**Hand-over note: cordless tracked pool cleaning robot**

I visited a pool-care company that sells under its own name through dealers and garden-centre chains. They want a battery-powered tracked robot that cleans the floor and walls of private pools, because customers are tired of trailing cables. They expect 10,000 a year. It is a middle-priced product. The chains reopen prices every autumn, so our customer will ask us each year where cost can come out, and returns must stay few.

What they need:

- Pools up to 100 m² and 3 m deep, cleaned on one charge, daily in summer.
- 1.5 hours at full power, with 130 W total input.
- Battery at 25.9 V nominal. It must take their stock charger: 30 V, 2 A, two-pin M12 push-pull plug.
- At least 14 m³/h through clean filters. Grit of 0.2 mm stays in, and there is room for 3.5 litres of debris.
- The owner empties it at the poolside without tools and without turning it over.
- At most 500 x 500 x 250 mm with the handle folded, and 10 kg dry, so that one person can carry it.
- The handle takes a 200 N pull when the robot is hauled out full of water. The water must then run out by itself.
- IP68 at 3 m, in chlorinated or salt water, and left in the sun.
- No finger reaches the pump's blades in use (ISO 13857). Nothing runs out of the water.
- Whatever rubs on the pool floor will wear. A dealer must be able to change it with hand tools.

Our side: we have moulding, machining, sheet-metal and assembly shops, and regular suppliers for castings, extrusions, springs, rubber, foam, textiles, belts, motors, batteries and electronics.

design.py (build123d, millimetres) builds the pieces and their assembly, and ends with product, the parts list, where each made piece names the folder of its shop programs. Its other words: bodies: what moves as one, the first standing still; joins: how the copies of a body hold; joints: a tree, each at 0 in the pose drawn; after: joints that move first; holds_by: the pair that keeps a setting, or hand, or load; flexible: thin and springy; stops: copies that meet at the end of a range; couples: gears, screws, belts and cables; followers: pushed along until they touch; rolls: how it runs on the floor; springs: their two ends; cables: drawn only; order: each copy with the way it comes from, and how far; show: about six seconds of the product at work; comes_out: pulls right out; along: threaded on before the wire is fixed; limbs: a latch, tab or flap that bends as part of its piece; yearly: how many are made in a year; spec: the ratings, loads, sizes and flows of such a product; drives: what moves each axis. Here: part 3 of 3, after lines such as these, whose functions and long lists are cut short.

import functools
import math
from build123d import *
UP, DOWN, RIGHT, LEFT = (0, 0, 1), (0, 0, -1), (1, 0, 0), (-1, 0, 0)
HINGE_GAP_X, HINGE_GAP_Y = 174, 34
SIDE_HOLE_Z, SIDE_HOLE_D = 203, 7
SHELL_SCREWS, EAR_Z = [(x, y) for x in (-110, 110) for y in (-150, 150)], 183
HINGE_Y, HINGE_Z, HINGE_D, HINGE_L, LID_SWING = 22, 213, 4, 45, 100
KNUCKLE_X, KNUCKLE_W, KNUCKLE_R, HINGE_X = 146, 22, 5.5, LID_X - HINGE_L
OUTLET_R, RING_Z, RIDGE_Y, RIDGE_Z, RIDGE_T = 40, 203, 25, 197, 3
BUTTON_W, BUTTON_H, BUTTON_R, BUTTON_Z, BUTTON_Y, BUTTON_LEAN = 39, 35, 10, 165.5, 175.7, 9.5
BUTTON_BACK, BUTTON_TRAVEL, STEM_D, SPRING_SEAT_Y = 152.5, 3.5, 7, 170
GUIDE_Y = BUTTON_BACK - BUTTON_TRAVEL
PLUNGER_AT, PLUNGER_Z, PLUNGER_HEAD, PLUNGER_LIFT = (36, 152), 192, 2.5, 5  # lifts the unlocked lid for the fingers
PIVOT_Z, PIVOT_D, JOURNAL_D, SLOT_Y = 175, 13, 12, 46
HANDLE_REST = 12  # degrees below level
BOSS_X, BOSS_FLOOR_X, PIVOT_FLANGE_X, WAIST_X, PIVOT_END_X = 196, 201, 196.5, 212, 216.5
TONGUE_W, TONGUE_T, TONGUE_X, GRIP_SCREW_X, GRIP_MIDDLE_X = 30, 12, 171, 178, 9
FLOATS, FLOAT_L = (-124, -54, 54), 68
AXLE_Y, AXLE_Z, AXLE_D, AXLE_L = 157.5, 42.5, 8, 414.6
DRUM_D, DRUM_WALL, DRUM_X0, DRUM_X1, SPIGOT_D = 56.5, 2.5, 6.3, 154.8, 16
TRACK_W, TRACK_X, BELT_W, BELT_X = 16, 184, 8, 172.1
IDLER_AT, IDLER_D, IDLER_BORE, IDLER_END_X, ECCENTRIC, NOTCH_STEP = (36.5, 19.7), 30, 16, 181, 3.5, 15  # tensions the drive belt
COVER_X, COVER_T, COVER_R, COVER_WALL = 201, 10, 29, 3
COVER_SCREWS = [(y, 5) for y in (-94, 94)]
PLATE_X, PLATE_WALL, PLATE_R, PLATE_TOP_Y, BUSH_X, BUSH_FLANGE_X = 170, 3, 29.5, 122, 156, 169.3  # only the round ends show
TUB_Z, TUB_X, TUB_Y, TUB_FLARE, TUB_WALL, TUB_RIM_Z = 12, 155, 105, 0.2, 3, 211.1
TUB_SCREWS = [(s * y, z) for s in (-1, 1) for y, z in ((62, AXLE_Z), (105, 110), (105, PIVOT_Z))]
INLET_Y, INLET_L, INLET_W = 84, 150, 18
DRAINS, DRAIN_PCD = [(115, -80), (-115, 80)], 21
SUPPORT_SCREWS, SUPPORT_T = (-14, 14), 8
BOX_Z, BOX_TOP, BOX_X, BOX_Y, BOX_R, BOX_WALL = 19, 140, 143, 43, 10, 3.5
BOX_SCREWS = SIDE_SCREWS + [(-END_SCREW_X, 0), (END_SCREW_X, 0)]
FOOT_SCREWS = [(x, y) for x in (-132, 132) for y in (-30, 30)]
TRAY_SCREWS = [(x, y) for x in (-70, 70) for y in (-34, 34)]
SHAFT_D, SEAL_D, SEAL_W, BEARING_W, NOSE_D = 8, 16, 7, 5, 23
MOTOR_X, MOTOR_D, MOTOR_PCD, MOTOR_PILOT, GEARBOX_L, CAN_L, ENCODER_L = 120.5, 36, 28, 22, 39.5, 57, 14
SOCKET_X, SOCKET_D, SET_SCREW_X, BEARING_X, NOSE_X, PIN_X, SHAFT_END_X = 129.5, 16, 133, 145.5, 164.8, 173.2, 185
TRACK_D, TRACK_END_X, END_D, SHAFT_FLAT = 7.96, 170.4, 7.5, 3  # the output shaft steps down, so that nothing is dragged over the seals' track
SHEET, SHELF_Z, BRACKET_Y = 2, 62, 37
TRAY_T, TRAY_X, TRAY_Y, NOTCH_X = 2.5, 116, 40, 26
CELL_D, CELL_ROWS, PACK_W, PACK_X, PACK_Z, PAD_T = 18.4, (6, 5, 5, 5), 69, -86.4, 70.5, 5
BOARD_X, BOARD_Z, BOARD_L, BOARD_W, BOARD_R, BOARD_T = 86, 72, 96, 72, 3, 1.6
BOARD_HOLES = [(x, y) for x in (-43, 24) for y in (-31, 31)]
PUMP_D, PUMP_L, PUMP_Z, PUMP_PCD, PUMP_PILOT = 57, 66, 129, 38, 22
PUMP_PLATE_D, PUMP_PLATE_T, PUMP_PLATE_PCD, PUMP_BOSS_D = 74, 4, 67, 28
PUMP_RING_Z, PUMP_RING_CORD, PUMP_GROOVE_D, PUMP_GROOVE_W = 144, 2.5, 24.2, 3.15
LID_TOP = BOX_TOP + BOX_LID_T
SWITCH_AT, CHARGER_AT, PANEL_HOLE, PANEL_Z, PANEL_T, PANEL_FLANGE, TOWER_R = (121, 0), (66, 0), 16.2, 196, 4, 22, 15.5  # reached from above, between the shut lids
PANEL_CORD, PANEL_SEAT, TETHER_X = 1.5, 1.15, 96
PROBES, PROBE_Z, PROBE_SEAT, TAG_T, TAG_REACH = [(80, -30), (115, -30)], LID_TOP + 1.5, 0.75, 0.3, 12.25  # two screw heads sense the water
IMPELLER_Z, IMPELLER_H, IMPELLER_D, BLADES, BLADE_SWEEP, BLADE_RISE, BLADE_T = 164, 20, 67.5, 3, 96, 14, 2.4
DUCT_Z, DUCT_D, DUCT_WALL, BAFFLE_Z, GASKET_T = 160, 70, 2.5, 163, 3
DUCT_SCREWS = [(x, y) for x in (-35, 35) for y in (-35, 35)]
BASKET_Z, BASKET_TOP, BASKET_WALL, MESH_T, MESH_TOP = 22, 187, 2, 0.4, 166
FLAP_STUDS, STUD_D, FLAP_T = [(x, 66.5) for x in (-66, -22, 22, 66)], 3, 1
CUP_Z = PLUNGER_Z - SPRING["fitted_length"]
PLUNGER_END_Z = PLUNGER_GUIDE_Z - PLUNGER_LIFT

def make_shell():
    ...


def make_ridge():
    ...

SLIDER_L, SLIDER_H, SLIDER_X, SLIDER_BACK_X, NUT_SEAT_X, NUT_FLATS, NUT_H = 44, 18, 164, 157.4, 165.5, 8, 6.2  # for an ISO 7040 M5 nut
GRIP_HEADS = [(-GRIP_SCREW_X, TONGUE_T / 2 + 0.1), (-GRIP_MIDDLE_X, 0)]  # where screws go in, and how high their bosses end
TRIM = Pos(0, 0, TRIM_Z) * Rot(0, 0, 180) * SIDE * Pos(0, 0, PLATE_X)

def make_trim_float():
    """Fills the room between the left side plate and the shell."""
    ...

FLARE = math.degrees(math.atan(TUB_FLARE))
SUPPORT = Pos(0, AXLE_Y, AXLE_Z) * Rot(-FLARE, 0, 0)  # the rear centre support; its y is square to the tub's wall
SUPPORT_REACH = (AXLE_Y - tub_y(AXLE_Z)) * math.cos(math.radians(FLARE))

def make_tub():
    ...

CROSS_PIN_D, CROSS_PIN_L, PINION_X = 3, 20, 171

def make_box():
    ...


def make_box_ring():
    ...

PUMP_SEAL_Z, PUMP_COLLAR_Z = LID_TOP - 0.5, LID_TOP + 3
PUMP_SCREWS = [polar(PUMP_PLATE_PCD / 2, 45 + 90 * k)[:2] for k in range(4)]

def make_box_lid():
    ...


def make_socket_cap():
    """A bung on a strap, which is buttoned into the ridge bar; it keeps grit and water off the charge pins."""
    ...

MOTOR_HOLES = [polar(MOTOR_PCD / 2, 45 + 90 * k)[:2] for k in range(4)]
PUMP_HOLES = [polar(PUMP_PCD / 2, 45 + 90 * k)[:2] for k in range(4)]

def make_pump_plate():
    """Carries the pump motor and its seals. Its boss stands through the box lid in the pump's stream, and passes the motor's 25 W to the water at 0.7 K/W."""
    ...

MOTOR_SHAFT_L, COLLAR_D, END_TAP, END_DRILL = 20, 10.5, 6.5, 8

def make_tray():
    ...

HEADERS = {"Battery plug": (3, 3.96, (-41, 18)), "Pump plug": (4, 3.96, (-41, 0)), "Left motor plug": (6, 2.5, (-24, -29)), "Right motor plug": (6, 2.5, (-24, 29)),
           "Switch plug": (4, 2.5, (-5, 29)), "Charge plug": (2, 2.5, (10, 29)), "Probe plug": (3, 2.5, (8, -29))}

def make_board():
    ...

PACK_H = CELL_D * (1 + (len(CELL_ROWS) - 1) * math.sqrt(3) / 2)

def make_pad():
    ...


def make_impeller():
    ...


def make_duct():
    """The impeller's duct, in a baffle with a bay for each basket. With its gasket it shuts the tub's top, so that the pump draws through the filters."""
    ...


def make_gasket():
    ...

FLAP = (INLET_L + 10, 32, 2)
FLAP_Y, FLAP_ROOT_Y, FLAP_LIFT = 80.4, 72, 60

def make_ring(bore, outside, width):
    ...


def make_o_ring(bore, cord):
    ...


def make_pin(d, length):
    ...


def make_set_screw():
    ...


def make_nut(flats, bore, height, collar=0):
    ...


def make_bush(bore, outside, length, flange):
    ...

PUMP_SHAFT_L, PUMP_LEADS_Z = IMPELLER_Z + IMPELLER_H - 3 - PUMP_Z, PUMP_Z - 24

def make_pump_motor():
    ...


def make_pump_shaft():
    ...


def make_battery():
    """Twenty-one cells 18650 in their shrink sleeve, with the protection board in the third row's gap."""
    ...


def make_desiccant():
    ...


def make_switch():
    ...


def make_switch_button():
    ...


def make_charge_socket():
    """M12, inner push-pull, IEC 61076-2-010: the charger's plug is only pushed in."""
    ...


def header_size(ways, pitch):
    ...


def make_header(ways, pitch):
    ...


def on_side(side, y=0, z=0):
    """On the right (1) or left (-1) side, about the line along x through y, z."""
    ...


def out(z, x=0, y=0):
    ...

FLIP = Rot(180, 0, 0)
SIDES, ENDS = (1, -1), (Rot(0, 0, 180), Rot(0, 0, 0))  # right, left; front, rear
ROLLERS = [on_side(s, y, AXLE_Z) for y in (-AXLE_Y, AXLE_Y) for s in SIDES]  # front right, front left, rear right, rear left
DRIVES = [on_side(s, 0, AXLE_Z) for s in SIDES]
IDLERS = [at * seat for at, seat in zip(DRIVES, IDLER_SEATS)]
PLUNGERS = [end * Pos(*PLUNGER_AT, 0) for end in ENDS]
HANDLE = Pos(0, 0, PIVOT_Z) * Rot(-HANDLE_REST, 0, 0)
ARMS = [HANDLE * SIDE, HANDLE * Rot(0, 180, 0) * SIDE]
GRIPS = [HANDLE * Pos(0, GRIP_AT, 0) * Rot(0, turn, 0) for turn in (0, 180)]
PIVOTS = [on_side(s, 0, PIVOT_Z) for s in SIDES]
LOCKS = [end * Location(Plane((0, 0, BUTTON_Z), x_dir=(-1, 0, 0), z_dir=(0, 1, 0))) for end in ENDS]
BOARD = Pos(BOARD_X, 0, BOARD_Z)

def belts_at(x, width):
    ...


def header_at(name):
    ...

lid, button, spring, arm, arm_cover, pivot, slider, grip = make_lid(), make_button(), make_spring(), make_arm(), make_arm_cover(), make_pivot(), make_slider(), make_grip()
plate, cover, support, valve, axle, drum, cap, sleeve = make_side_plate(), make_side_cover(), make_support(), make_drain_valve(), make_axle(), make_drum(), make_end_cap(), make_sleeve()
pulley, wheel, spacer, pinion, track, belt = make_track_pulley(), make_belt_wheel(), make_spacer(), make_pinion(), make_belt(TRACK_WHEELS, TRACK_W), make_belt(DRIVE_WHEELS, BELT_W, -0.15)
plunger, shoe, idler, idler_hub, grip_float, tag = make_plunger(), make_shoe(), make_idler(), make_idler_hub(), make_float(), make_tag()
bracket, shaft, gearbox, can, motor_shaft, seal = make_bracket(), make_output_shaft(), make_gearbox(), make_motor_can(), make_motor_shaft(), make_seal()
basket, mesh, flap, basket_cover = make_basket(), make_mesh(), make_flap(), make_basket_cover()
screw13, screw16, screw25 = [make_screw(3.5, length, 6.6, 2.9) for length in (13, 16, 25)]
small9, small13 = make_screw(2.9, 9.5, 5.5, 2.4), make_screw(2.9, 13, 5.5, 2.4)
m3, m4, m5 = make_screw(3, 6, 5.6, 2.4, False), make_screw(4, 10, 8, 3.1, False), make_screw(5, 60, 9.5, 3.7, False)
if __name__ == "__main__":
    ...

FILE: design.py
    roller_bush, shaft_bush = make_bush(SPIGOT_D, 18, 12, 24), make_bush(SHAFT_D, 10, 5.5, 15)
    inner_ring, outer_ring, hinge_pin, cross_pin = make_ring(8, 10.6, BEARING_W), make_ring(11, 16, BEARING_W), make_pin(HINGE_D, HINGE_L), make_pin(CROSS_PIN_D, CROSS_PIN_L)
    lock_washer, pivot_washer, pinion_washer = make_ring(3.2, 9, 0.8), make_ring(5.3, 15, 1), make_ring(3.2, 9, 0.8)
    lock_nut, probe_nut, set_screw = make_nut(NUT_FLATS, 5, 4.7, NUT_H - 4.7), make_nut(7, 4, 3.2), make_set_screw()
    panel_ring, probe_ring = make_o_ring(16, PANEL_CORD), make_o_ring(4, 1)
    stem_ends = [at * out(GUIDE_Y - 3) for at in LOCKS] + [at * out(PLUNGER_END_Z) for at in PLUNGERS]
    assembly = Compound(children=[
        Pos() * make_tub(),  # Tub-1
        Pos() * make_shell(),  # Shell-1
        Pos() * make_ridge(),  # Ridge bar-1
        *[end * lid for end in ENDS],  # Lid
        *[Pos(s * HINGE_X, y, HINGE_Z) * Rot(0, s * 90, 0) * hinge_pin for s in SIDES for y in (-HINGE_Y, HINGE_Y)],  # Hinge pin
        *[on_side(s, 0, SIDE_HOLE_Z) * out(HINGE_GAP_X + 3) * small13 for s in SIDES],  # Ridge screw
        *[Pos(x, y, EAR_Z + 3) * screw13 for x, y in SHELL_SCREWS],  # Shell screw
        *[at * button for at in LOCKS],  # Lock button
        *[at * out(PLUNGER_Z) * plunger for at in PLUNGERS],  # Lid plunger
        *[at * out(z) * spring for places, z in ((LOCKS, GUIDE_Y), (PLUNGERS, CUP_Z)) for at in places],  # Lock spring
        *[at * FLIP * lock_washer for at in stem_ends],  # Lock washer
        *[at * out(-0.8) * FLIP * small9 for at in stem_ends],  # Lock screw
        *[at * arm for at in ARMS],  # Handle arm
        *[at * arm_cover for at in ARMS],  # Arm cover
        *[at * grip for at in GRIPS],  # Grip half
        *[GRIPS[0] * Pos(x, 0, 0) * grip_float for x in FLOATS],  # Float
        TRIM * make_trim_float(),  # Trim float-1
        *[at * Pos(-GRIP_SCREW_X, 0, GRIP_HEADS[0][1] + 3) * screw25 for at in GRIPS],  # Arm screw
        *[at * Pos(-GRIP_MIDDLE_X, 0, 3) * screw13 for at in GRIPS],  # Grip screw
        *[at * pivot for at in PIVOTS],  # Pivot sleeve
        *[at * shoe for at in PIVOTS],  # Pivot shoe
        *[at * slider for at in PIVOTS],  # Pivot slider
        *[at * out(NUT_SEAT_X) * Rot(0, 0, 90) * FLIP * lock_nut for at in PIVOTS],  # Pivot nut
        *[at * out(PIVOT_END_X) * pivot_washer for at in PIVOTS],  # Pivot washer
        *[at * out(PIVOT_END_X + 1) * m5 for at in PIVOTS],  # Pivot screw
        *[at * plate for at in DRIVES],  # Side plate
        *[at * out(PLATE_X, y, z - AXLE_Z) * screw13 for at in DRIVES for y, z in TUB_SCREWS],  # Plate screw
        *[at * cover for at in DRIVES],  # Side cover
        *[at * out(COVER_X + 3, x, y) * screw13 for at in DRIVES for x, y in COVER_SCREWS],  # Cover screw
        *[end * SUPPORT * support for end in ENDS],  # Centre support
        *[end * SUPPORT * Pos(0, -SUPPORT_REACH - TUB_WALL * math.cos(math.radians(FLARE)), z) * Rot(90, 0, 0) * screw13 for end in ENDS for z in SUPPORT_SCREWS],  # Support screw
        *[Pos(x, y, TUB_Z) * valve for x, y in DRAINS],  # Drain valve
        *[on_side(1, y, AXLE_Z) * axle for y in (-AXLE_Y, AXLE_Y)],  # Axle
        *[at * drum for at in ROLLERS],  # Drum
        *[at * cap for at in ROLLERS],  # End cap
        *[at * sleeve for at in ROLLERS],  # Foam sleeve
        *[at * out(BUSH_FLANGE_X) * roller_bush for at in ROLLERS],  # Roller bush
        *[at * pulley for at in ROLLERS],  # Track pulley
        *[at * spacer for at in ROLLERS[:2]],  # Spacer ring
        *[at * wheel for at in ROLLERS[2:]],  # Belt wheel
        *[at * track for at in belts_at(TRACK_X, TRACK_W)],  # Track
        *[at * belt for at in belts_at(BELT_X, BELT_W)],  # Drive belt
        *[at * out(0, ECCENTRIC) * idler for at in IDLERS],  # Idler
        *[at * idler_hub for at in IDLERS],  # Idler hub
        *[at * out(IDLER_END_X + 2) * screw25 for at in IDLERS],  # Idler screw
        *[at * pinion for at in DRIVES],  # Pinion
        *[at * out(PIN_X, -CROSS_PIN_L / 2) * Rot(0, 90, 0) * cross_pin for at in DRIVES],  # Cross pin
        *[at * out(SHAFT_END_X + 0.2) * pinion_washer for at in DRIVES],  # Pinion washer
        *[at * out(SHAFT_END_X + 1) * m3 for at in DRIVES],  # Pinion screw
        *[at * out(NOSE_X + 1.4) * FLIP * shaft_bush for at in DRIVES],  # Shaft bush
        *[at * shaft for at in DRIVES],  # Output shaft
        *[at * out(SET_SCREW_X, 0, 8) * Rot(-90, 0, 0) * set_screw for at in DRIVES],  # Set screw
        *[at * out(BEARING_X) * inner_ring for at in DRIVES],  # Bearing inner ring
        *[at * out(BEARING_X) * outer_ring for at in DRIVES],  # Bearing outer ring
        *[at * out(BEARING_X + BEARING_W + k * SEAL_W) * seal for at in DRIVES for k in range(2)],  # Drive seal
        *[at * out(MOTOR_X) * gearbox for at in DRIVES],  # Gearbox
        *[at * out(MOTOR_X) * can for at in DRIVES],  # Drive motor
        *[at * out(MOTOR_X) * motor_shaft for at in DRIVES],  # Gearbox shaft
        *[at * bracket for at in DRIVES],  # Motor bracket
        *[at * out(MOTOR_X + SHEET, x, y) * m3 for at in DRIVES for x, y in MOTOR_HOLES],  # Motor screw
        *[Pos(x, y, SHELF_Z + SHEET) * screw13 for x, y in FOOT_SCREWS],  # Bracket screw
        Pos() * make_box(),  # Dry box-1
        *[Pos(x, y, BOX_Z - 3) * FLIP * screw16 for x, y in FOOT_SCREWS],  # Foot screw
        Pos() * make_box_ring(),  # Box ring-1
        Pos() * make_box_lid(),  # Box lid-1
        *[Pos(x, y, LID_TOP) * screw16 for x, y in BOX_SCREWS],  # Box screw
        Pos() * make_tray(),  # Tray-1
        *[Pos(x, y, SHELF_Z + TRAY_T) * screw13 for x, y in TRAY_SCREWS],  # Tray screw
        BOARD * make_board(),  # Control board-1
        *[BOARD * Pos(x, y, BOARD_T) * small9 for x, y in BOARD_HOLES],  # Board screw
        header_at("Battery plug") * make_header(3, 3.96),  # Battery plug-1
        header_at("Pump plug") * make_header(4, 3.96),  # Pump plug-1
        header_at("Left motor plug") * make_header(6, 2.5),  # Left motor plug-1
        header_at("Right motor plug") * make_header(6, 2.5),  # Right motor plug-1
        header_at("Switch plug") * make_header(4, 2.5),  # Switch plug-1
        header_at("Charge plug") * make_header(2, 2.5),  # Charge plug-1
        header_at("Probe plug") * make_header(3, 2.5),  # Probe plug-1
        Pos(PACK_X, 0, PACK_Z) * make_battery(),  # Battery-1
        Pos(PACK_X, 0, PACK_Z + PACK_H) * make_pad(),  # Battery pad-1
        Pos(97, -30, BOX_Z + BOX_WALL) * make_desiccant(),  # Desiccant-1
        Pos(*SWITCH_AT, PANEL_Z) * make_switch(),  # Power switch-1
        Pos(*SWITCH_AT, PANEL_Z) * make_switch_button(),  # Switch button-1
        Pos(*SWITCH_AT, PANEL_Z - PANEL_T - 3) * make_nut(18, 16, 3),  # Switch nut-1
        Pos(*CHARGER_AT, PANEL_Z) * make_charge_socket(),  # Charge socket-1
        Pos(*CHARGER_AT, PANEL_Z - PANEL_T - 3) * make_nut(19, 16, 3),  # Socket nut-1
        Pos(*CHARGER_AT, RIDGE_Z + RIDGE_T) * make_socket_cap(),  # Socket cap-1
        *[Pos(*at, PANEL_Z - PANEL_SEAT / 2) * panel_ring for at in (SWITCH_AT, CHARGER_AT)],  # Panel ring
        *[Pos(*at, PROBE_Z) * m4 for at in PROBES],  # Water probe
        *[Pos(*at, PROBE_Z - PROBE_SEAT / 2) * probe_ring for at in PROBES],  # Probe ring
        *[Pos(*at, BOX_TOP - TAG_T) * Rot(0, 0, 180) * tag for at in PROBES],  # Probe tag
        *[Pos(*at, BOX_TOP - TAG_T) * FLIP * probe_nut for at in PROBES],  # Probe nut
        Pos(0, 0, PUMP_Z) * make_pump_motor(),  # Pump motor-1
        Pos(0, 0, PUMP_Z) * make_pump_shaft(),  # Pump shaft-1
        Pos() * make_pump_plate(),  # Pump plate-1
        Pos(0, 0, PUMP_RING_Z) * make_o_ring(24, PUMP_RING_CORD),  # Pump ring-1
        *[Pos(x, y, PUMP_Z + PUMP_PLATE_T) * m4 for x, y in PUMP_HOLES],  # Pump screw
        *[Pos(x, y, PUMP_Z) * FLIP * screw13 for x, y in PUMP_SCREWS],  # Pump plate screw
        *[Pos(0, 0, PUMP_SEAL_Z + k * SEAL_W) * seal for k in range(2)],  # Pump seal
        Pos(0, 0, IMPELLER_Z) * make_impeller(),  # Impeller-1
        Pos(0, 0, IMPELLER_Z + IMPELLER_H) * m4,  # Impeller screw-1
        Pos() * make_duct(),  # Duct-1
        Pos() * make_gasket(),  # Baffle gasket-1
        *[Pos(x, y, DUCT_Z + DUCT_WALL) * screw13 for x, y in DUCT_SCREWS],  # Duct screw
        *[end * basket for end in ENDS],  # Basket
        *[end * mesh for end in ENDS],  # Filter mesh
        *[end * Pos(0, 0, BASKET_Z + BASKET_WALL) * flap for end in ENDS],  # Inlet flap

        *[end * basket_cover for end in ENDS],  # Basket cover
    ])


# ---------------------------------------------------------------- the product

ORANGE, GREY, BLACK, WHITE = "#f7991c plastic", "#5d5b68 plastic", "#151517 plastic", "#ece8e6 plastic"
A4 = {"material": "stainless steel 316", "finish": "stainless steel"}
GEAR_MOTOR = "planetary gear motor 36 mm, 24 V, 60 rpm, 3 N m, encoder"
PUMP_MOTOR = "brushless motor 57 mm with driver, 24 V, 80 W, 3000 rpm, 0.25 N m, ground stainless shaft"
PUSH_BUTTON = "panel push button 16 mm, latching, flush, 3 A, lit 24 V, flange 22, sealed IP68"
CHARGE_SOCKET = "circular connector M12, push-pull, 2 pins, panel, flange 22, 30 V, 4 A, sealed IP68"
LIP_SEAL = {"bought": "rotary shaft seal 8 x 16 x 7, double lip, FKM", "material": "rubber FKM", "finish": "black rubber", "grams": 2.5}
BUSH = {"material": "filled pa6 with solid lubricant", "finish": "dark grey plastic"}
BELT = {"material": "rubber", "flexible": True}  # polyurethane on aramid cords
PLUG = {"material": "PA6", "finish": "white plastic", "grams": 2}


def made(folder, material, finish, **more):
    return {"folder": folder, "material": material, "finish": finish, **more}


def screw(name):
    return {"bought": name, **A4}


def o_ring(size):
    return {"bought": f"ORING {size}", "material": "rubber EPDM", "finish": "black rubber"}


def tapped(d, pitch, start, end, male=False):
    return {"male": male, "d": d, "pitch": pitch, "from": list(start), "to": list(end)}


def copies(name, count, first=1):
    return [f"{name}-{k}" for k in range(first, first + count)]


def put(names, way=UP, travel=30, **more):
    return {"put": [names] if isinstance(names, str) else names, "from": list(way), "travel": travel, **more}


def group(name, first, *steps):
    return {"group": name, "steps": [{"put": [first] if isinstance(first, str) else first}, *steps]}


ROLLER_NAMES = ["front right roller", "front left roller", "rear right roller", "rear left roller"]
HANDS = [(1, "right", 1), (2, "left", -1)]  # number of the copy, side, sign of x
HALVES = [(1, "front", -1), (2, "rear", 1)]  # number of the copy, end, sign of y
ACROSS_GRIP = tuple((HANDLE * Pos(0, 0, 1)).position - HANDLE.position)
OFF_WALL = [(0, s * math.cos(math.radians(FLARE)), -math.sin(math.radians(FLARE))) for _, _, s in HALVES]


def back(way):
    return [-v for v in way]


def drive_steps(k, s):
    """The shaft goes in first; the seals follow over a fitting sleeve, with grease between them."""
    way = (s, 0, 0)
    return [{"put": [f"Output shaft-{k}"], "path": [[-s * 43, 0, 0], [0, 0, 120]]},
            put([f"Bearing inner ring-{k}", f"Bearing outer ring-{k}"], way, 45), put(f"Drive seal-{2 * k - 1}", way, 40), put(f"Drive seal-{2 * k}", way, 35)]


def motor_steps(k, side, s):
    way = (s, 0, 0)
    return [group(f"{side} motor", [f"Gearbox-{k}", f"Drive motor-{k}", f"Gearbox shaft-{k}"], put(f"Motor bracket-{k}", way, 25), put(copies("Motor screw", 4, 4 * k - 3), way, 25)),
            {"put": [f"@{side} motor"], "path": [[-s * 14, 0, 0], [0, 0, 125]]}, put(f"Set screw-{k}", UP, 100)]


def plate_steps(k, side, s):
    way = (s, 0, 0)
    return [
        group(f"{side} slider", f"Pivot slider-{k}", put(f"Pivot nut-{k}", UP, 20)),
        group(f"{side} plate", f"Side plate-{k}", put(f"Shaft bush-{k}", back(way), 25), put(f"@{side} slider", back(way), 20), put(f"Pivot shoe-{k}", way, 20),
              put(f"Idler-{k}", way, 20), put(f"Idler hub-{k}", way, 20), put(f"Idler screw-{k}", way, 30)),
        put(f"@{side} plate", way, 60), put(copies("Plate screw", 6, 6 * k - 5), way, 50), put(f"Cross pin-{k}", (0, -1, 0), 20),
        put(f"Pinion-{k}", way, 45), put(f"Pinion washer-{k}", way, 30), put(f"Pinion screw-{k}", way, 35)]


def roller_steps(n):
    """Rollers go in late, from below, so that a worn sleeve is changed with the shell and side plates still on."""
    way, name = (1 if n % 2 else -1, 0, 0), ROLLER_NAMES[n - 1]
    return [group(name, f"Drum-{n}", put(f"End cap-{n}", back(way), 20), put(f"Foam sleeve-{n}", way, 200)), put(f"@{name}", DOWN, 80), put(f"Roller bush-{n}", way, 50)]


def track_steps(k, side, s):
    way = (s, 0, 0)
    return [put([f"Spacer ring-{k}", f"Belt wheel-{k}"], way, 45), put(f"Drive belt-{k}", way, 40), put([f"Track pulley-{k}", f"Track pulley-{k + 2}"], way, 35),
            put(f"Track-{k}", way, 30), put(f"Side cover-{k}", way, 20), put(copies("Cover screw", 2, 2 * k - 1), way, 25)]


def arm_steps(k, side, s):
    way = (s, 0, 0)
    return [put(f"Pivot sleeve-{k}", way, 45), group(f"{side} arm", f"Handle arm-{k}", put(f"Pivot washer-{k}", way, 15), put(f"Arm cover-{k}", way, 15)),
            put(f"@{side} arm", way, 45), put(f"Pivot screw-{k}", way, 72)]


order = [
    {"put": ["Tub-1"]}, put(copies("Drain valve", 2), DOWN, 15),
    *[step for (k, _, _), way in zip(HALVES, OFF_WALL) for step in (put(f"Centre support-{k}", way, 40), {"put": copies("Support screw", 2, 2 * k - 1), "path": [[-30 * v for v in way], [0, 0, 200]]})],
    group("dry box", "Dry box-1", *[step for k, _, s in HANDS for step in drive_steps(k, s)], *[step for hand in HANDS for step in motor_steps(*hand)],
          put(copies("Bracket screw", 4), UP, 100), {"put": ["Desiccant-1"], "from": list(UP), "travel": 130}, put("Tray-1", UP, 90), put(copies("Tray screw", 4), UP, 100),
          group("board", "Control board-1", put([f"{name}-1" for name in HEADERS], UP, 10)), put("@board", UP, 80), put(copies("Board screw", 4), UP, 85),
          put("Battery-1", UP, 80), put("Battery pad-1", UP, 15), put("Box ring-1", UP, 10),
          group("box lid", "Box lid-1", put(copies("Panel ring", 2) + copies("Probe ring", 2), UP, 10), put(["Power switch-1", "Switch button-1"], UP, 45), put("Charge socket-1", UP, 30),
                put(["Switch nut-1", "Socket nut-1"], DOWN, 60), put(copies("Water probe", 2), UP, 20), put(copies("Probe tag", 2), DOWN, 15), put(copies("Probe nut", 2), DOWN, 15),
                # The pump's seals too go on over a fitting sleeve, with grease between them; the motor's face has heat paste
                group("pump", ["Pump motor-1", "Pump shaft-1"], put("Pump plate-1", UP, 60), put(copies("Pump screw", 4), UP, 20), put("Pump seal-1", UP, 45), put("Pump seal-2", UP, 35), put("Pump ring-1", UP, 45)),
                put("@pump", DOWN, 60), put(copies("Pump plate screw", 4), DOWN, 80)),
          put("@box lid", UP, 90), put(copies("Box screw", len(BOX_SCREWS)), UP, 25), put("Impeller-1", UP, 25), put("Impeller screw-1", UP, 15)),
    put("@dry box", UP, 200), put(copies("Foot screw", 4), DOWN, 25),
    *[step for hand in HANDS for step in plate_steps(*hand)], put("Trim float-1", LEFT, 20),
    group("shell", "Shell-1", *[step for k, _, s in HALVES for step in (put(f"Lock spring-{k}", (0, s, 0), 40), put(f"Lock button-{k}", (0, s, 0), 40),
                                                                       *[{"put": [f"Lock {name}-{k}"], "path": [[0, -s * 40, 0], [0, 0, 60]]} for name in ("washer", "screw")])],
          put(copies("Lock spring", 2, 3), UP, 30), put(copies("Lid plunger", 2), UP, 45), put(copies("Lock washer", 2, 3), DOWN, 90), put(copies("Lock screw", 2, 3), DOWN, 90)),
    put("@shell", UP, 140), put(copies("Shell screw", 4), UP, 40), group("duct", "Duct-1", put("Baffle gasket-1", UP, 40)), put("@duct", UP, 75), put(copies("Duct screw", 4), UP, 65),
    # The mesh is not put in afterwards: it lies on the core, and the basket is moulded over it
    *[step for k, end, _ in HALVES for step in (group(f"{end} basket", f"Basket-{k}", put(f"Filter mesh-{k}", UP, 165), put(f"Inlet flap-{k}", UP, 165), put(f"Basket cover-{k}", UP, 20)), put(f"@{end} basket", UP, 205))],
    group("lids", "Ridge bar-1", put(copies("Lid", 2), UP, 50), put(copies("Hinge pin", 2), RIGHT, 50), put(copies("Hinge pin", 2, 3), LEFT, 50)),
    put("@lids", UP, 50, aside={f"Lock {name}-{k}": [0, -s * BUTTON_TRAVEL, 0] for k, _, s in HALVES for name in ("button", "washer", "screw")}),
    *[put(f"Ridge screw-{k}", (s, 0, 0), 25) for k, _, s in HANDS], put("Socket cap-1", UP, 35),
    *arm_steps(*HANDS[0]),
    group("grip", "Grip half-2", put(copies("Float", len(FLOATS)), ACROSS_GRIP, 35), put("Grip half-1", ACROSS_GRIP, 35), put("Grip screw-1", ACROSS_GRIP, 45), put("Grip screw-2", back(ACROSS_GRIP), 45)),
    put("@grip", (-1, 0, 0), 35), *arm_steps(*HANDS[1]), put("Arm screw-1", ACROSS_GRIP, 55), put("Arm screw-2", back(ACROSS_GRIP), 55),
    *[step for n in range(1, 5) for step in roller_steps(n)], put(copies("Axle", 2), RIGHT, 420), *[step for hand in HANDS for step in track_steps(*hand)],
]


def lead(d, colour, *points):
    """A lead in the dry box, through points (place, direction)."""
    return {"d": d, "finish": f"{colour} rubber", "through": [["frame", list(at), list(way)] for at, way in points]}


def plug_top(name, along=0):
    return tuple((header_at(name) * Pos(along, 0, header_size(*HEADERS[name][:2])[2])).position), DOWN


def battery_lead(d, colour, k):
    """From the pack's top row, over the tray's corner and past the pump motor."""
    y = 31 - 2.4 * k
    return lead(d, colour, ((-41.6, y, 123), RIGHT), ((0, y + 2.5, 121), RIGHT), plug_top("Battery plug", -3.96 * k))


def pump_lead(d, colour, y):
    return lead(d, colour, ((PUMP_D / 2 + 3, y, PUMP_LEADS_Z), RIGHT), ((44, y, 118), UP), ((57, y, 131), RIGHT), ((120, y, 131), RIGHT), ((134, y, 117), DOWN),
                ((120, y, 103), LEFT), ((58, y, 103), LEFT), plug_top("Pump plug", y))


def motor_lead(side, s):
    """Six cores in one sleeve, up through the tray's notch."""
    tail = MOTOR_X - GEARBOX_L - CAN_L - ENCODER_L - 2.2
    y = s * (TRAY_Y - 5)
    return lead(4, "black", ((s * tail, s * 9.7, AXLE_Z), (0, s, 0)), ((NOTCH_X, y, SHELF_Z), UP), ((NOTCH_X, y, 82), UP), ((44, s * 32, 100), RIGHT), plug_top(f"{side} motor plug"))


def lid_lead(d, colour, pin, y, name, along):
    """From a pin under the box lid, in three folds that lie in the plane y."""
    middle, end = 94, plug_top(name, along)
    s = 1 if pin[0] < middle else -1
    forth, returning = (s, 0, 0), (-s, 0, 0)
    down = [((pin[0], y / 2, BOX_TOP + 1), DOWN)] if pin[2] > BOX_TOP else []
    folds = [((pin[0] + 12 * s, y, 128), forth), ((middle + 32 * s, y, 128), forth), ((middle + 40 * s, y, 120), DOWN), ((middle + 32 * s, y, 112), returning),
             ((middle - 32 * s, y, 112), returning), ((middle - 40 * s, y, 104), DOWN), ((middle - 32 * s, y, 96), forth), ((end[0][0] - 13 * s, y, 96), forth)]
    across = [((end[0][0], v, 92), (0, 1, 0)) for v in (2, 20)] if y * end[0][1] < 0 else []
    return lead(d, colour, (pin, DOWN), *down, *folds, *across, end)


# Rails: BAT, 25.9 V from the pack, 10 A fuse; VM, the same behind the main switch, 5 A at work and 10 A at most; 3.3 V, 0.5 A, from the board's
# converter on VM, and 3.3 V, 10 mA, for the controller alone; CHARGE, 30 V and 2 A from the adapter, through the socket, a 3 A fuse, the board's regulator and a diode.
# Charging: the regulator holds the pack to 29.4 V. The controller ends the charge, and allows it only from 0 to 45 C by the pack's thermistor (white lead).
# Pump motor: its own driver on VM, 4 A, with a speed input and a speed pulse; two 18 AWG and two 24 AWG leads to the pump plug.
# Gear motors: a DRV8871 bridge each, limited to 1.4 A, so that a jam can't make the belt jump; their encoders on 3.3 V go to the controller; one six-core lead each, 24 AWG.
# Button: two leads to the switch plug; released, it opens the main switch and cuts every drive. So does the controller, at the end of a run or with the pack flat.
# The button's ring lamp has two more leads, and shows on, charging, full and fault. The motion sensor is on the board.
# Water probes: a lead each to the probe plug; pump and gear motors run only while water joins the two.
cables = [
    *[battery_lead(d, colour, k) for k, (d, colour) in enumerate(((2.2, "red"), (2.2, "black"), (1.3, "white")), -1)],
    *[pump_lead(d, colour, 3.96 * (1.5 - k)) for k, (d, colour) in enumerate(((2.2, "red"), (2.2, "black"), (1.3, "blue"), (1.3, "yellow")))],
    motor_lead("Right", 1), motor_lead("Left", -1),
    *[lid_lead(1.3, colour, (SWITCH_AT[0] + x, y, PANEL_Z - 33), 16 + 2 * k, "Switch plug", 2.5 * (k - 1.5))
      for k, (colour, x, y) in enumerate((("white", -4, 0), ("white", 4, 0), ("red", 0, -4), ("black", 0, 4)))],
    *[lid_lead(1.6, colour, (CHARGER_AT[0] + 2.7 * s, 0, PANEL_Z - 19), 1.5 * s - 13.5, "Charge plug", 1.25 * s) for s, colour in ((-1, "red"), (1, "black"))],
    *[lid_lead(1.3, "green", (x - TAG_REACH + s * 1.2, y, BOX_TOP - TAG_T), -22.5 - 1.5 * s, "Probe plug", 2.5 * s) for (x, y), s in zip(PROBES, (-1, 1))],
]

product = {
    "name": "Cordless tracked pool cleaning robot",
    "yearly": 10000,
    "pieces": {
        "Shell": made("shell", "ASA", ORANGE), "Lid": made("lid", "ASA", GREY), "Ridge bar": made("ridge", "ASA", "#46454f plastic"), "Lock button": made("button", "ASA", GREY),
        "Lock spring": made("spring", "stainless steel 316", "stainless steel"), "Lid plunger": made("plunger", "acetal (POM)", BLACK),
        "Handle arm": made("arm", "ASA", GREY), "Arm cover": made("arm_cover", "ASA", GREY), "Grip half": made("grip", "ASA", GREY),
        "Float": made("float", "foam", "white foam"), "Trim float": made("trim_float", "foam", "white foam"),  # closed-cell
        "Pivot sleeve": made("pivot", "acetal (POM)", WHITE), "Pivot shoe": made("shoe", "acetal (POM)", WHITE), "Pivot slider": made("slider", "acetal (POM)", WHITE),
        "Tub": made("tub", "ABS", BLACK), "Side plate": made("side_plate", "ASA", BLACK), "Side cover": made("side_cover", "ASA", GREY), "Centre support": made("support", "acetal (POM)", BLACK),
        "Drain valve": made("drain_valve", "silicone", "black rubber"), "Axle": made("axle", "stainless steel 316", "stainless steel"),
        "Drum": made("drum", "acetal (POM)", WHITE), "End cap": made("end_cap", "acetal (POM)", WHITE), "Foam sleeve": made("sleeve", "foam", "#77707c foam"),
        "Track pulley": made("track_pulley", "acetal (POM)", WHITE), "Belt wheel": made("belt_wheel", "acetal (POM)", BLACK), "Spacer ring": made("spacer", "acetal (POM)", BLACK),
        "Pinion": made("pinion", "acetal (POM)", WHITE), "Idler": made("idler", "acetal (POM)", BLACK), "Idler hub": made("idler_hub", "ABS", BLACK),
        "Output shaft": made("output_shaft", "stainless steel 316", "stainless steel", threads=[tapped(4, 0.7, (0, SOCKET_D / 2, SET_SCREW_X), (0, SHAFT_FLAT, SET_SCREW_X)), tapped(3, 0.5, (0, 0, SHAFT_END_X), (0, 0, SHAFT_END_X - END_TAP))]),
        "Motor bracket": made("bracket", "galvanised steel DX51D", "zinc steel"), "Pump plate": made("pump_plate", "aluminium 6061-T6", "dark grey aluminium"),
        "Dry box": made("box", "PC-ABS", BLACK), "Box lid": made("box_lid", "PC-ABS", BLACK), "Tray": made("tray", "ABS V0", BLACK),
        "Control board": made("board", "FR4", "green"), "Battery pad": made("pad", "foam", "black foam"),
        "Impeller": made("impeller", "PA6-GF30", "#e6d7a8 plastic"), "Duct": made("duct", "ABS", BLACK),
        "Baffle gasket": made("gasket", "foam", "black foam"), "Socket cap": made("socket_cap", "silicone", "black rubber"),  # the gasket is closed-cell EPDM
        "Basket": made("basket", "PP", WHITE), "Basket cover": made("basket_cover", "PP", WHITE), "Inlet flap": made("flap", "rubber EPDM", "black rubber", flexible=True),
        "Filter mesh": {"bought": "polyester filter mesh 180 um, tubular", "material": "fabric", "finish": "light grey fabric", "grams": 9, "flexible": True},
        "Track": {"bought": "timing belt T5, 16 wide, endless, 800 long, 160 teeth, polyurethane", "finish": "#dcc57a rubber", "grams": 31, **BELT},
        "Drive belt": {"bought": "timing belt T5, 8 wide, endless, 460 long, 92 teeth, polyurethane", "finish": "#c8905e rubber", "grams": 9, **BELT},
        "Gearbox": {"bought": GEAR_MOTOR, "material": "steel and zinc", "finish": "steel", "grams": 181.7, "threads": [tapped(3, 0.5, (x, y, 0), (x, y, -7)) for x, y in MOTOR_HOLES]},
        "Drive motor": {"bought": GEAR_MOTOR, "material": "zinc steel", "finish": "grey zinc steel", "grams": 227},
        "Gearbox shaft": {"bought": GEAR_MOTOR, "material": "steel C45", "finish": "steel", "grams": 11},
        "Pump motor": {"bought": PUMP_MOTOR, "material": "steel and aluminium", "finish": "black paint", "grams": 720, "threads": [tapped(4, 0.7, (x, y, 0), (x, y, -8)) for x, y in PUMP_HOLES]},
        "Pump shaft": {"bought": PUMP_MOTOR, **A4, "grams": 35, "threads": [tapped(4, 0.7, (0, 0, PUMP_SHAFT_L), (0, 0, PUMP_SHAFT_L - 10))]},
        "Battery": {"bought": "lithium-ion battery pack 7S3P 18650, 25.9 V, 10.5 Ah, with protection board and thermistor", "material": "lithium-ion cells", "finish": "blue plastic", "grams": 1110},
        "Desiccant": {"bought": "silica gel sachet 5 g", "material": "paper", "finish": "#c9a36a plastic", "grams": 5},
        "Box ring": {"bought": "O-ring 235 x 3, EPDM", "material": "rubber EPDM", "finish": "black rubber", "grams": 6},
        "Pump ring": o_ring("24x2.5"), "Panel ring": o_ring("16x1.5"), "Probe ring": o_ring("4x1"),
        "Probe tag": {"bought": "solder tag M4, straight", "material": "brass C260", "finish": "tin", "grams": 0.2},
        "Drive seal": LIP_SEAL, "Pump seal": LIP_SEAL,
        "Bearing inner ring": {"bought": "BEARING 688"}, "Bearing outer ring": {"bought": "BEARING 688"},
        "Roller bush": {"bought": "flanged plain bush 16 x 18 x 12, flange 24, plastic", "grams": 1.2, **BUSH}, "Shaft bush": {"bought": "flanged plain bush 8 x 10 x 5.5, flange 15, plastic", "grams": 0.4, **BUSH},
        "Power switch": {"bought": PUSH_BUTTON, **A4, "grams": 13.7, "threads": [tapped(16, 1, (0, 0, 0), (0, 0, -15), True)]}, "Switch button": {"bought": PUSH_BUTTON, **A4, "grams": 2.3},
        "Switch nut": {"bought": PUSH_BUTTON, "material": "nickel brass", "finish": "nickel", "grams": 2.4, "threads": [tapped(16, 1, (0, 0, 0), (0, 0, 3))]},
        "Charge socket": {"bought": CHARGE_SOCKET, **A4, "grams": 20, "threads": [tapped(16, 1.5, (0, 0, 0), (0, 0, -15), True), tapped(12, 1, (0, 0, 4), (0, 0, -5))]},
        "Socket nut": {"bought": CHARGE_SOCKET, "material": "nickel brass", "finish": "nickel", "grams": 2.8, "threads": [tapped(16, 1.5, (0, 0, 0), (0, 0, 3))]},
        **{name: {"bought": f"JST {'VH' if pitch > 3 else 'XH'} connector, {ways} ways, header with plug, {10 if pitch > 3 else 3} A", **PLUG} for name, (ways, pitch, _) in HEADERS.items()},
        **{name: screw("TAPPING 3.5x13") for name in ("Shell screw", "Grip screw", "Plate screw", "Cover screw", "Support screw", "Bracket screw", "Tray screw", "Duct screw", "Pump plate screw")},
        "Foot screw": screw("TAPPING 3.5x16"), "Box screw": screw("TAPPING 3.5x16"), "Arm screw": screw("TAPPING 3.5x25"), "Idler screw": screw("TAPPING 3.5x25"),
        "Ridge screw": screw("TAPPING 2.9x13"), "Lock screw": screw("TAPPING 2.9x9.5"), "Board screw": screw("TAPPING 2.9x9.5"),
        # Motor, pinion, pump, impeller and set screws go in with threadlocker
        "Motor screw": screw("ISO7045 M3x6"), "Pinion screw": screw("ISO7045 M3x6"), "Pump screw": screw("ISO7045 M4x10"), "Impeller screw": screw("ISO7045 M4x10"), "Pivot screw": screw("ISO7045 M5x60"),
        "Water probe": screw("ISO7045 M4x10"), "Probe nut": screw("ISO4032 M4"),
        "Set screw": screw("ISO4026 M4x5"), "Pivot nut": screw("ISO7040 M5"), "Hinge pin": screw("ISO2338 4x45"), "Cross pin": screw("ISO2338 3x20"),
        "Lock washer": screw("large washer ISO7093 M3, 9 x 0.8"), "Pinion washer": screw("large washer ISO7093 M3, 9 x 0.8"), "Pivot washer": screw("large washer ISO7093 M5, 15 x 1"),
    },
    "bodies": {
        "frame": ["Tub-1"],
        **{name: [f"Drum-{k}", f"End cap-{k}", f"Foam sleeve-{k}", f"Track pulley-{k}", f"Spacer ring-{k}" if k < 3 else f"Belt wheel-{k - 2}"] for k, name in enumerate(ROLLER_NAMES, 1)},
        **{f"{side} drive": [f"{name}-{k}" for name in ("Output shaft", "Gearbox shaft", "Set screw", "Bearing inner ring", "Cross pin", "Pinion", "Pinion washer", "Pinion screw")] for k, side, _ in HANDS},
        **{f"{side} idler": [f"Idler-{k}"] for k, side, _ in HANDS},
        "impeller": ["Impeller-1", "Pump shaft-1", "Impeller screw-1"],
        **{f"{end} lid": [f"Lid-{k}"] for k, end, _ in HALVES},
        **{f"{end} lock": [f"Lock button-{k}", f"Lock washer-{k}", f"Lock screw-{k}"] for k, end, _ in HALVES},
        **{f"{end} plunger": [f"Lid plunger-{k}", f"Lock washer-{k + 2}", f"Lock screw-{k + 2}"] for k, end, _ in HALVES},
        **{f"{end} basket": [f"Basket-{k}", f"Filter mesh-{k}", f"Inlet flap-{k}", f"Basket cover-{k}"] for k, end, _ in HALVES},
        "handle": [copy for name in ("Handle arm", "Arm cover", "Grip half", "Arm screw", "Grip screw") for copy in copies(name, 2)] + copies("Float", len(FLOATS)),
        "switch": ["Switch button-1"],
    },
    "joins": [
        *[[pin, "Ridge bar-1", "press"] for pin in copies("Hinge pin", 4)],  # a push fit: a rib of the lid and the shell shut each pin in
        # The caps are spin-welded and drawn as they are after it, without the stock that melts; the sleeves are stretched over the drums' ribs
        *[[f"{name}-{k}", f"Drum-{k}", how] for k in range(1, 5) for name, how in (("End cap", "weld"), ("Foam sleeve", "press"))],
        # A push fit on the tapered splines, which carry the torque; the side cover keeps the wheels on
        *[[wheel, f"Drum-{k}", "press"] for k in range(1, 5) for wheel in (f"Track pulley-{k}", f"Spacer ring-{k}" if k < 3 else f"Belt wheel-{k - 2}")],
        # Bushes and seals are oversize as sold and drawn as fitted; the bearing's rings are push fits, held by the shaft's collar, the seat's floor and the seals
        *[[f"Roller bush-{k}", f"Side plate-{2 - k % 2}", "press"] for k in range(1, 5)],
        *[[seal, "Dry box-1", "press"] for seal in copies("Drive seal", 4) + copies("Bearing outer ring", 2)], *[[seal, "Pump plate-1", "press"] for seal in copies("Pump seal", 2)],
        *[join for k in (1, 2) for join in (
            [f"Shaft bush-{k}", f"Side plate-{k}", "press"], [f"Bearing inner ring-{k}", f"Output shaft-{k}", "press"],
            [f"Pivot shoe-{k}", f"Pivot slider-{k}", "press"],  # a push fit that keeps both on the side plate while their screw is out
            [f"Arm cover-{k}", f"Handle arm-{k}", "weld"],  # ultrasonic; the ridge that melts is left off
            [f"Drain valve-{k}", "Tub-1", "snap"], [f"Basket-{k}", f"Filter mesh-{k}", "overmould"], [f"Inlet flap-{k}", f"Basket-{k}", "snap"], [f"Basket cover-{k}", f"Basket-{k}", "snap"])],
        *[[f"{name}-1", "Control board-1", "solder"] for name in HEADERS],  # the header is soldered, the plug on it comes off
        ["Battery pad-1", "Battery-1", "glue"], ["Desiccant-1", "Dry box-1", "glue"], ["Baffle gasket-1", "Duct-1", "glue"],  # all are self-adhesive
        ["Socket cap-1", "Ridge bar-1", "snap"],
        ["Trim float-1", "Side plate-2", "press"],  # the shell keeps it on its pegs
    ],
    "joints": [
        *[{"name": f"{side} drive", "type": "hinge", "on": "frame", "moves": f"{side} drive", "at": [s * BEARING_X, 0, AXLE_Z], "axis": [1, 0, 0]} for _, side, s in HANDS],
        *[{"name": name, "type": "hinge", "on": "frame", "moves": name, "at": list((at * out(BUSH_X)).position), "axis": [1, 0, 0]} for name, at in zip(ROLLER_NAMES, ROLLERS)],
        *[{"name": f"{side} idler", "type": "hinge", "on": "frame", "moves": f"{side} idler", "at": list((at * out(BELT_X, ECCENTRIC)).position), "axis": [1, 0, 0]} for (_, side, _), at in zip(HANDS, IDLERS)],
        {"name": "impeller", "type": "hinge", "on": "frame", "moves": "impeller", "at": [0, 0, PUMP_Z], "axis": [0, 0, 1]},
        *[joint for k, end, s in HALVES for joint in (
            {"name": f"{end} lock", "type": "slide", "on": "frame", "moves": f"{end} lock", "at": [0, s * GUIDE_Y, BUTTON_Z], "axis": [0, -s, 0], "range": [0, BUTTON_TRAVEL]},
            {"name": f"{end} lid", "type": "hinge", "on": "frame", "moves": f"{end} lid", "at": [0, s * HINGE_Y, HINGE_Z], "axis": [s, 0, 0], "range": [0, LID_SWING],
             "after": {f"{end} lock": BUTTON_TRAVEL}, "holds_by": "hand"},
            {"name": f"{end} plunger", "type": "slide", "on": "frame", "moves": f"{end} plunger", "at": [s * PLUNGER_AT[0], s * PLUNGER_AT[1], CUP_Z], "axis": [0, 0, 1], "range": [-1, PLUNGER_LIFT]},
            {"name": f"{end} basket", "type": "slide", "on": "frame", "moves": f"{end} basket", "at": [0, s * INLET_Y, BASKET_Z], "axis": [0, 0, 1], "range": [0, 205], "comes_out": True, "holds_by": "hand",
             "after": {f"{end} lock": BUTTON_TRAVEL, f"{end} lid": LID_SWING}})],
        # The left pivot can also be set 39 mm either way along its slot, which skews the handle by up to 6 degrees; its M5 screw keeps the shoe's teeth in the plate
        {"name": "handle", "type": "hinge", "on": "frame", "moves": "handle", "at": [0, 0, PIVOT_Z], "axis": [1, 0, 0], "range": [0, 180 + 2 * HANDLE_REST], "holds_by": "hand"},
        {"name": "switch", "type": "slide", "on": "frame", "moves": "switch", "at": [*SWITCH_AT, PANEL_Z + 2], "axis": [0, 0, -1], "range": [0, 2.5]},  # latches by itself
    ],
    "stops": [
        *[stop for k, end, _ in HALVES for stop in (
            {"joint": f"{end} lock", "at": 0, "between": [f"Lock washer-{k}", "Shell-1"]}, {"joint": f"{end} lock", "at": BUTTON_TRAVEL, "between": [f"Lock button-{k}", "Shell-1"]},
            {"joint": f"{end} lid", "at": 0, "between": [f"Lid-{k}", "Shell-1"]}, {"joint": f"{end} lid", "at": LID_SWING, "between": [f"Lid-{k}", "Ridge bar-1"]},
            {"joint": f"{end} plunger", "at": -1, "between": [f"Lid plunger-{k}", "Shell-1"]}, {"joint": f"{end} plunger", "at": PLUNGER_LIFT, "between": [f"Lock washer-{k + 2}", "Shell-1"]},
            {"joint": f"{end} basket", "at": 0, "between": [f"Basket-{k}", "Tub-1"]})],
        *[{"joint": "handle", "at": at, "between": [half, "Shell-1"]} for at, half in ((0, "Grip half-2"), (180 + 2 * HANDLE_REST, "Grip half-1"))],
    ],
    # 22 teeth at 60 rpm turn 34 at 38.8 rpm: 10.4 m/min on the 85 mm rollers.
    "couples": [couple for k, side, _ in HANDS for couple in (
        {"follows": f"rear {side} roller", "drive": f"{side} drive", "between": [f"Belt wheel-{k}", f"Pinion-{k}"], "belt": f"Drive belt-{k}"},
        {"follows": f"{side} idler", "drive": f"{side} drive", "between": [f"Idler-{k}", f"Pinion-{k}"], "belt": f"Drive belt-{k}", "crossed": True},  # on the belt's back
        {"follows": f"front {side} roller", "drive": f"rear {side} roller", "between": [f"Track pulley-{k}", f"Track pulley-{k + 2}"], "belt": f"Track-{k}"})],
    "followers": [{"joint": f"{end} plunger", "between": [f"Lid plunger-{k}", f"Lid-{k}"], "toward": 1} for k, end, _ in HALVES],
    "springs": [spring for (k, end, s), at in zip(HALVES, PLUNGERS) for spring in (
        {"copy": f"Lock spring-{k}", "from": ["frame", [0, s * GUIDE_Y, BUTTON_Z]], "to": [f"{end} lock", [0, s * SPRING_SEAT_Y, BUTTON_Z]]},
        {"copy": f"Lock spring-{k + 2}", "from": ["frame", list((at * out(CUP_Z)).position)], "to": [f"{end} plunger", list((at * out(PLUNGER_Z)).position)]})],
    "drives": [
        *[{"joint": f"{side} drive", "by": [f"Gearbox-{k}", f"Gearbox shaft-{k}"], "rated": 3, "peak": 3.1, "speed": 360} for k, side, _ in HANDS],
        {"joint": "impeller", "by": ["Pump motor-1", "Pump shaft-1"], "rated": 0.25, "peak": 0.5, "speed": 18000},
    ],
    # Each side has its own motor and drives both of its roller halves; the robot steers by running them differently
    "rolls": {"along": [0, -1, 0], "wheels": [[name, f"Foam sleeve-{k}"] for k, name in enumerate(ROLLER_NAMES, 1)], "driven_by": "rear right roller"},
    "limbs": [{"name": f"{end} flap", "of": f"Inlet flap-{k}", "box": [[-FLAP[0] / 2 - 1, FLAP_ROOT_Y, -1], [FLAP[0] / 2 + 1, FLAP_Y + FLAP[1] / 2 + 1, FLAP_T + 1]],
               "at": [0, s * FLAP_ROOT_Y, BASKET_Z + BASKET_WALL + FLAP_T / 2], "axis": [s, 0, 0], "range": [0, FLAP_LIFT]} for k, end, s in HALVES],  # the water lifts them
    "cables": cables,
    "order": order,
    "show": [
        {"move": {"switch": 2.5}, "seconds": 0.2}, {"move": {"front flap": FLAP_LIFT, "rear flap": FLAP_LIFT, "impeller": 360}, "seconds": 0.2},
        {"move": {"right drive": 540, "left drive": 540, "impeller": 2160}, "seconds": 1.5, "steady": True},
        {"move": {"right drive": 0, "left drive": 0, "impeller": 4320}, "seconds": 1.5, "steady": True},
        {"move": {"switch": 0, "front flap": 0, "rear flap": 0}, "seconds": 0.2},
        {"move": {"handle": 90 + HANDLE_REST}, "seconds": 0.7}, {"move": {"handle": 0}, "seconds": 0.6},
        {"move": {"front lock": BUTTON_TRAVEL, "rear lock": BUTTON_TRAVEL}, "seconds": 0.2}, {"move": {"front lid": LID_SWING, "rear lid": LID_SWING}, "seconds": 0.8},
        {"move": {"front basket": 150, "rear basket": 150}, "seconds": 0.9},
    ],
    "spec": {"size": [450, None, 220], "grams": 9100, "volts": 25.9, "watts": 130, "ip": 68, "run_hours": 1.5,  # at full power
             "loads": [{"on": "Grip half-1", "newtons": 200, "way": list((HANDLE * Pos(0, 1, 0)).position - HANDLE.position)}],  # hauled out full of water
             "flows": [{"of": "water", "bar": 0.05, "in": [0, s * INLET_Y, TUB_Z + 3], "out": [DUCT_D / 2 - 4, 0, RING_Z - 1], "open": {f"{end} flap": FLAP_LIFT}} for _, end, s in HALVES]},
}
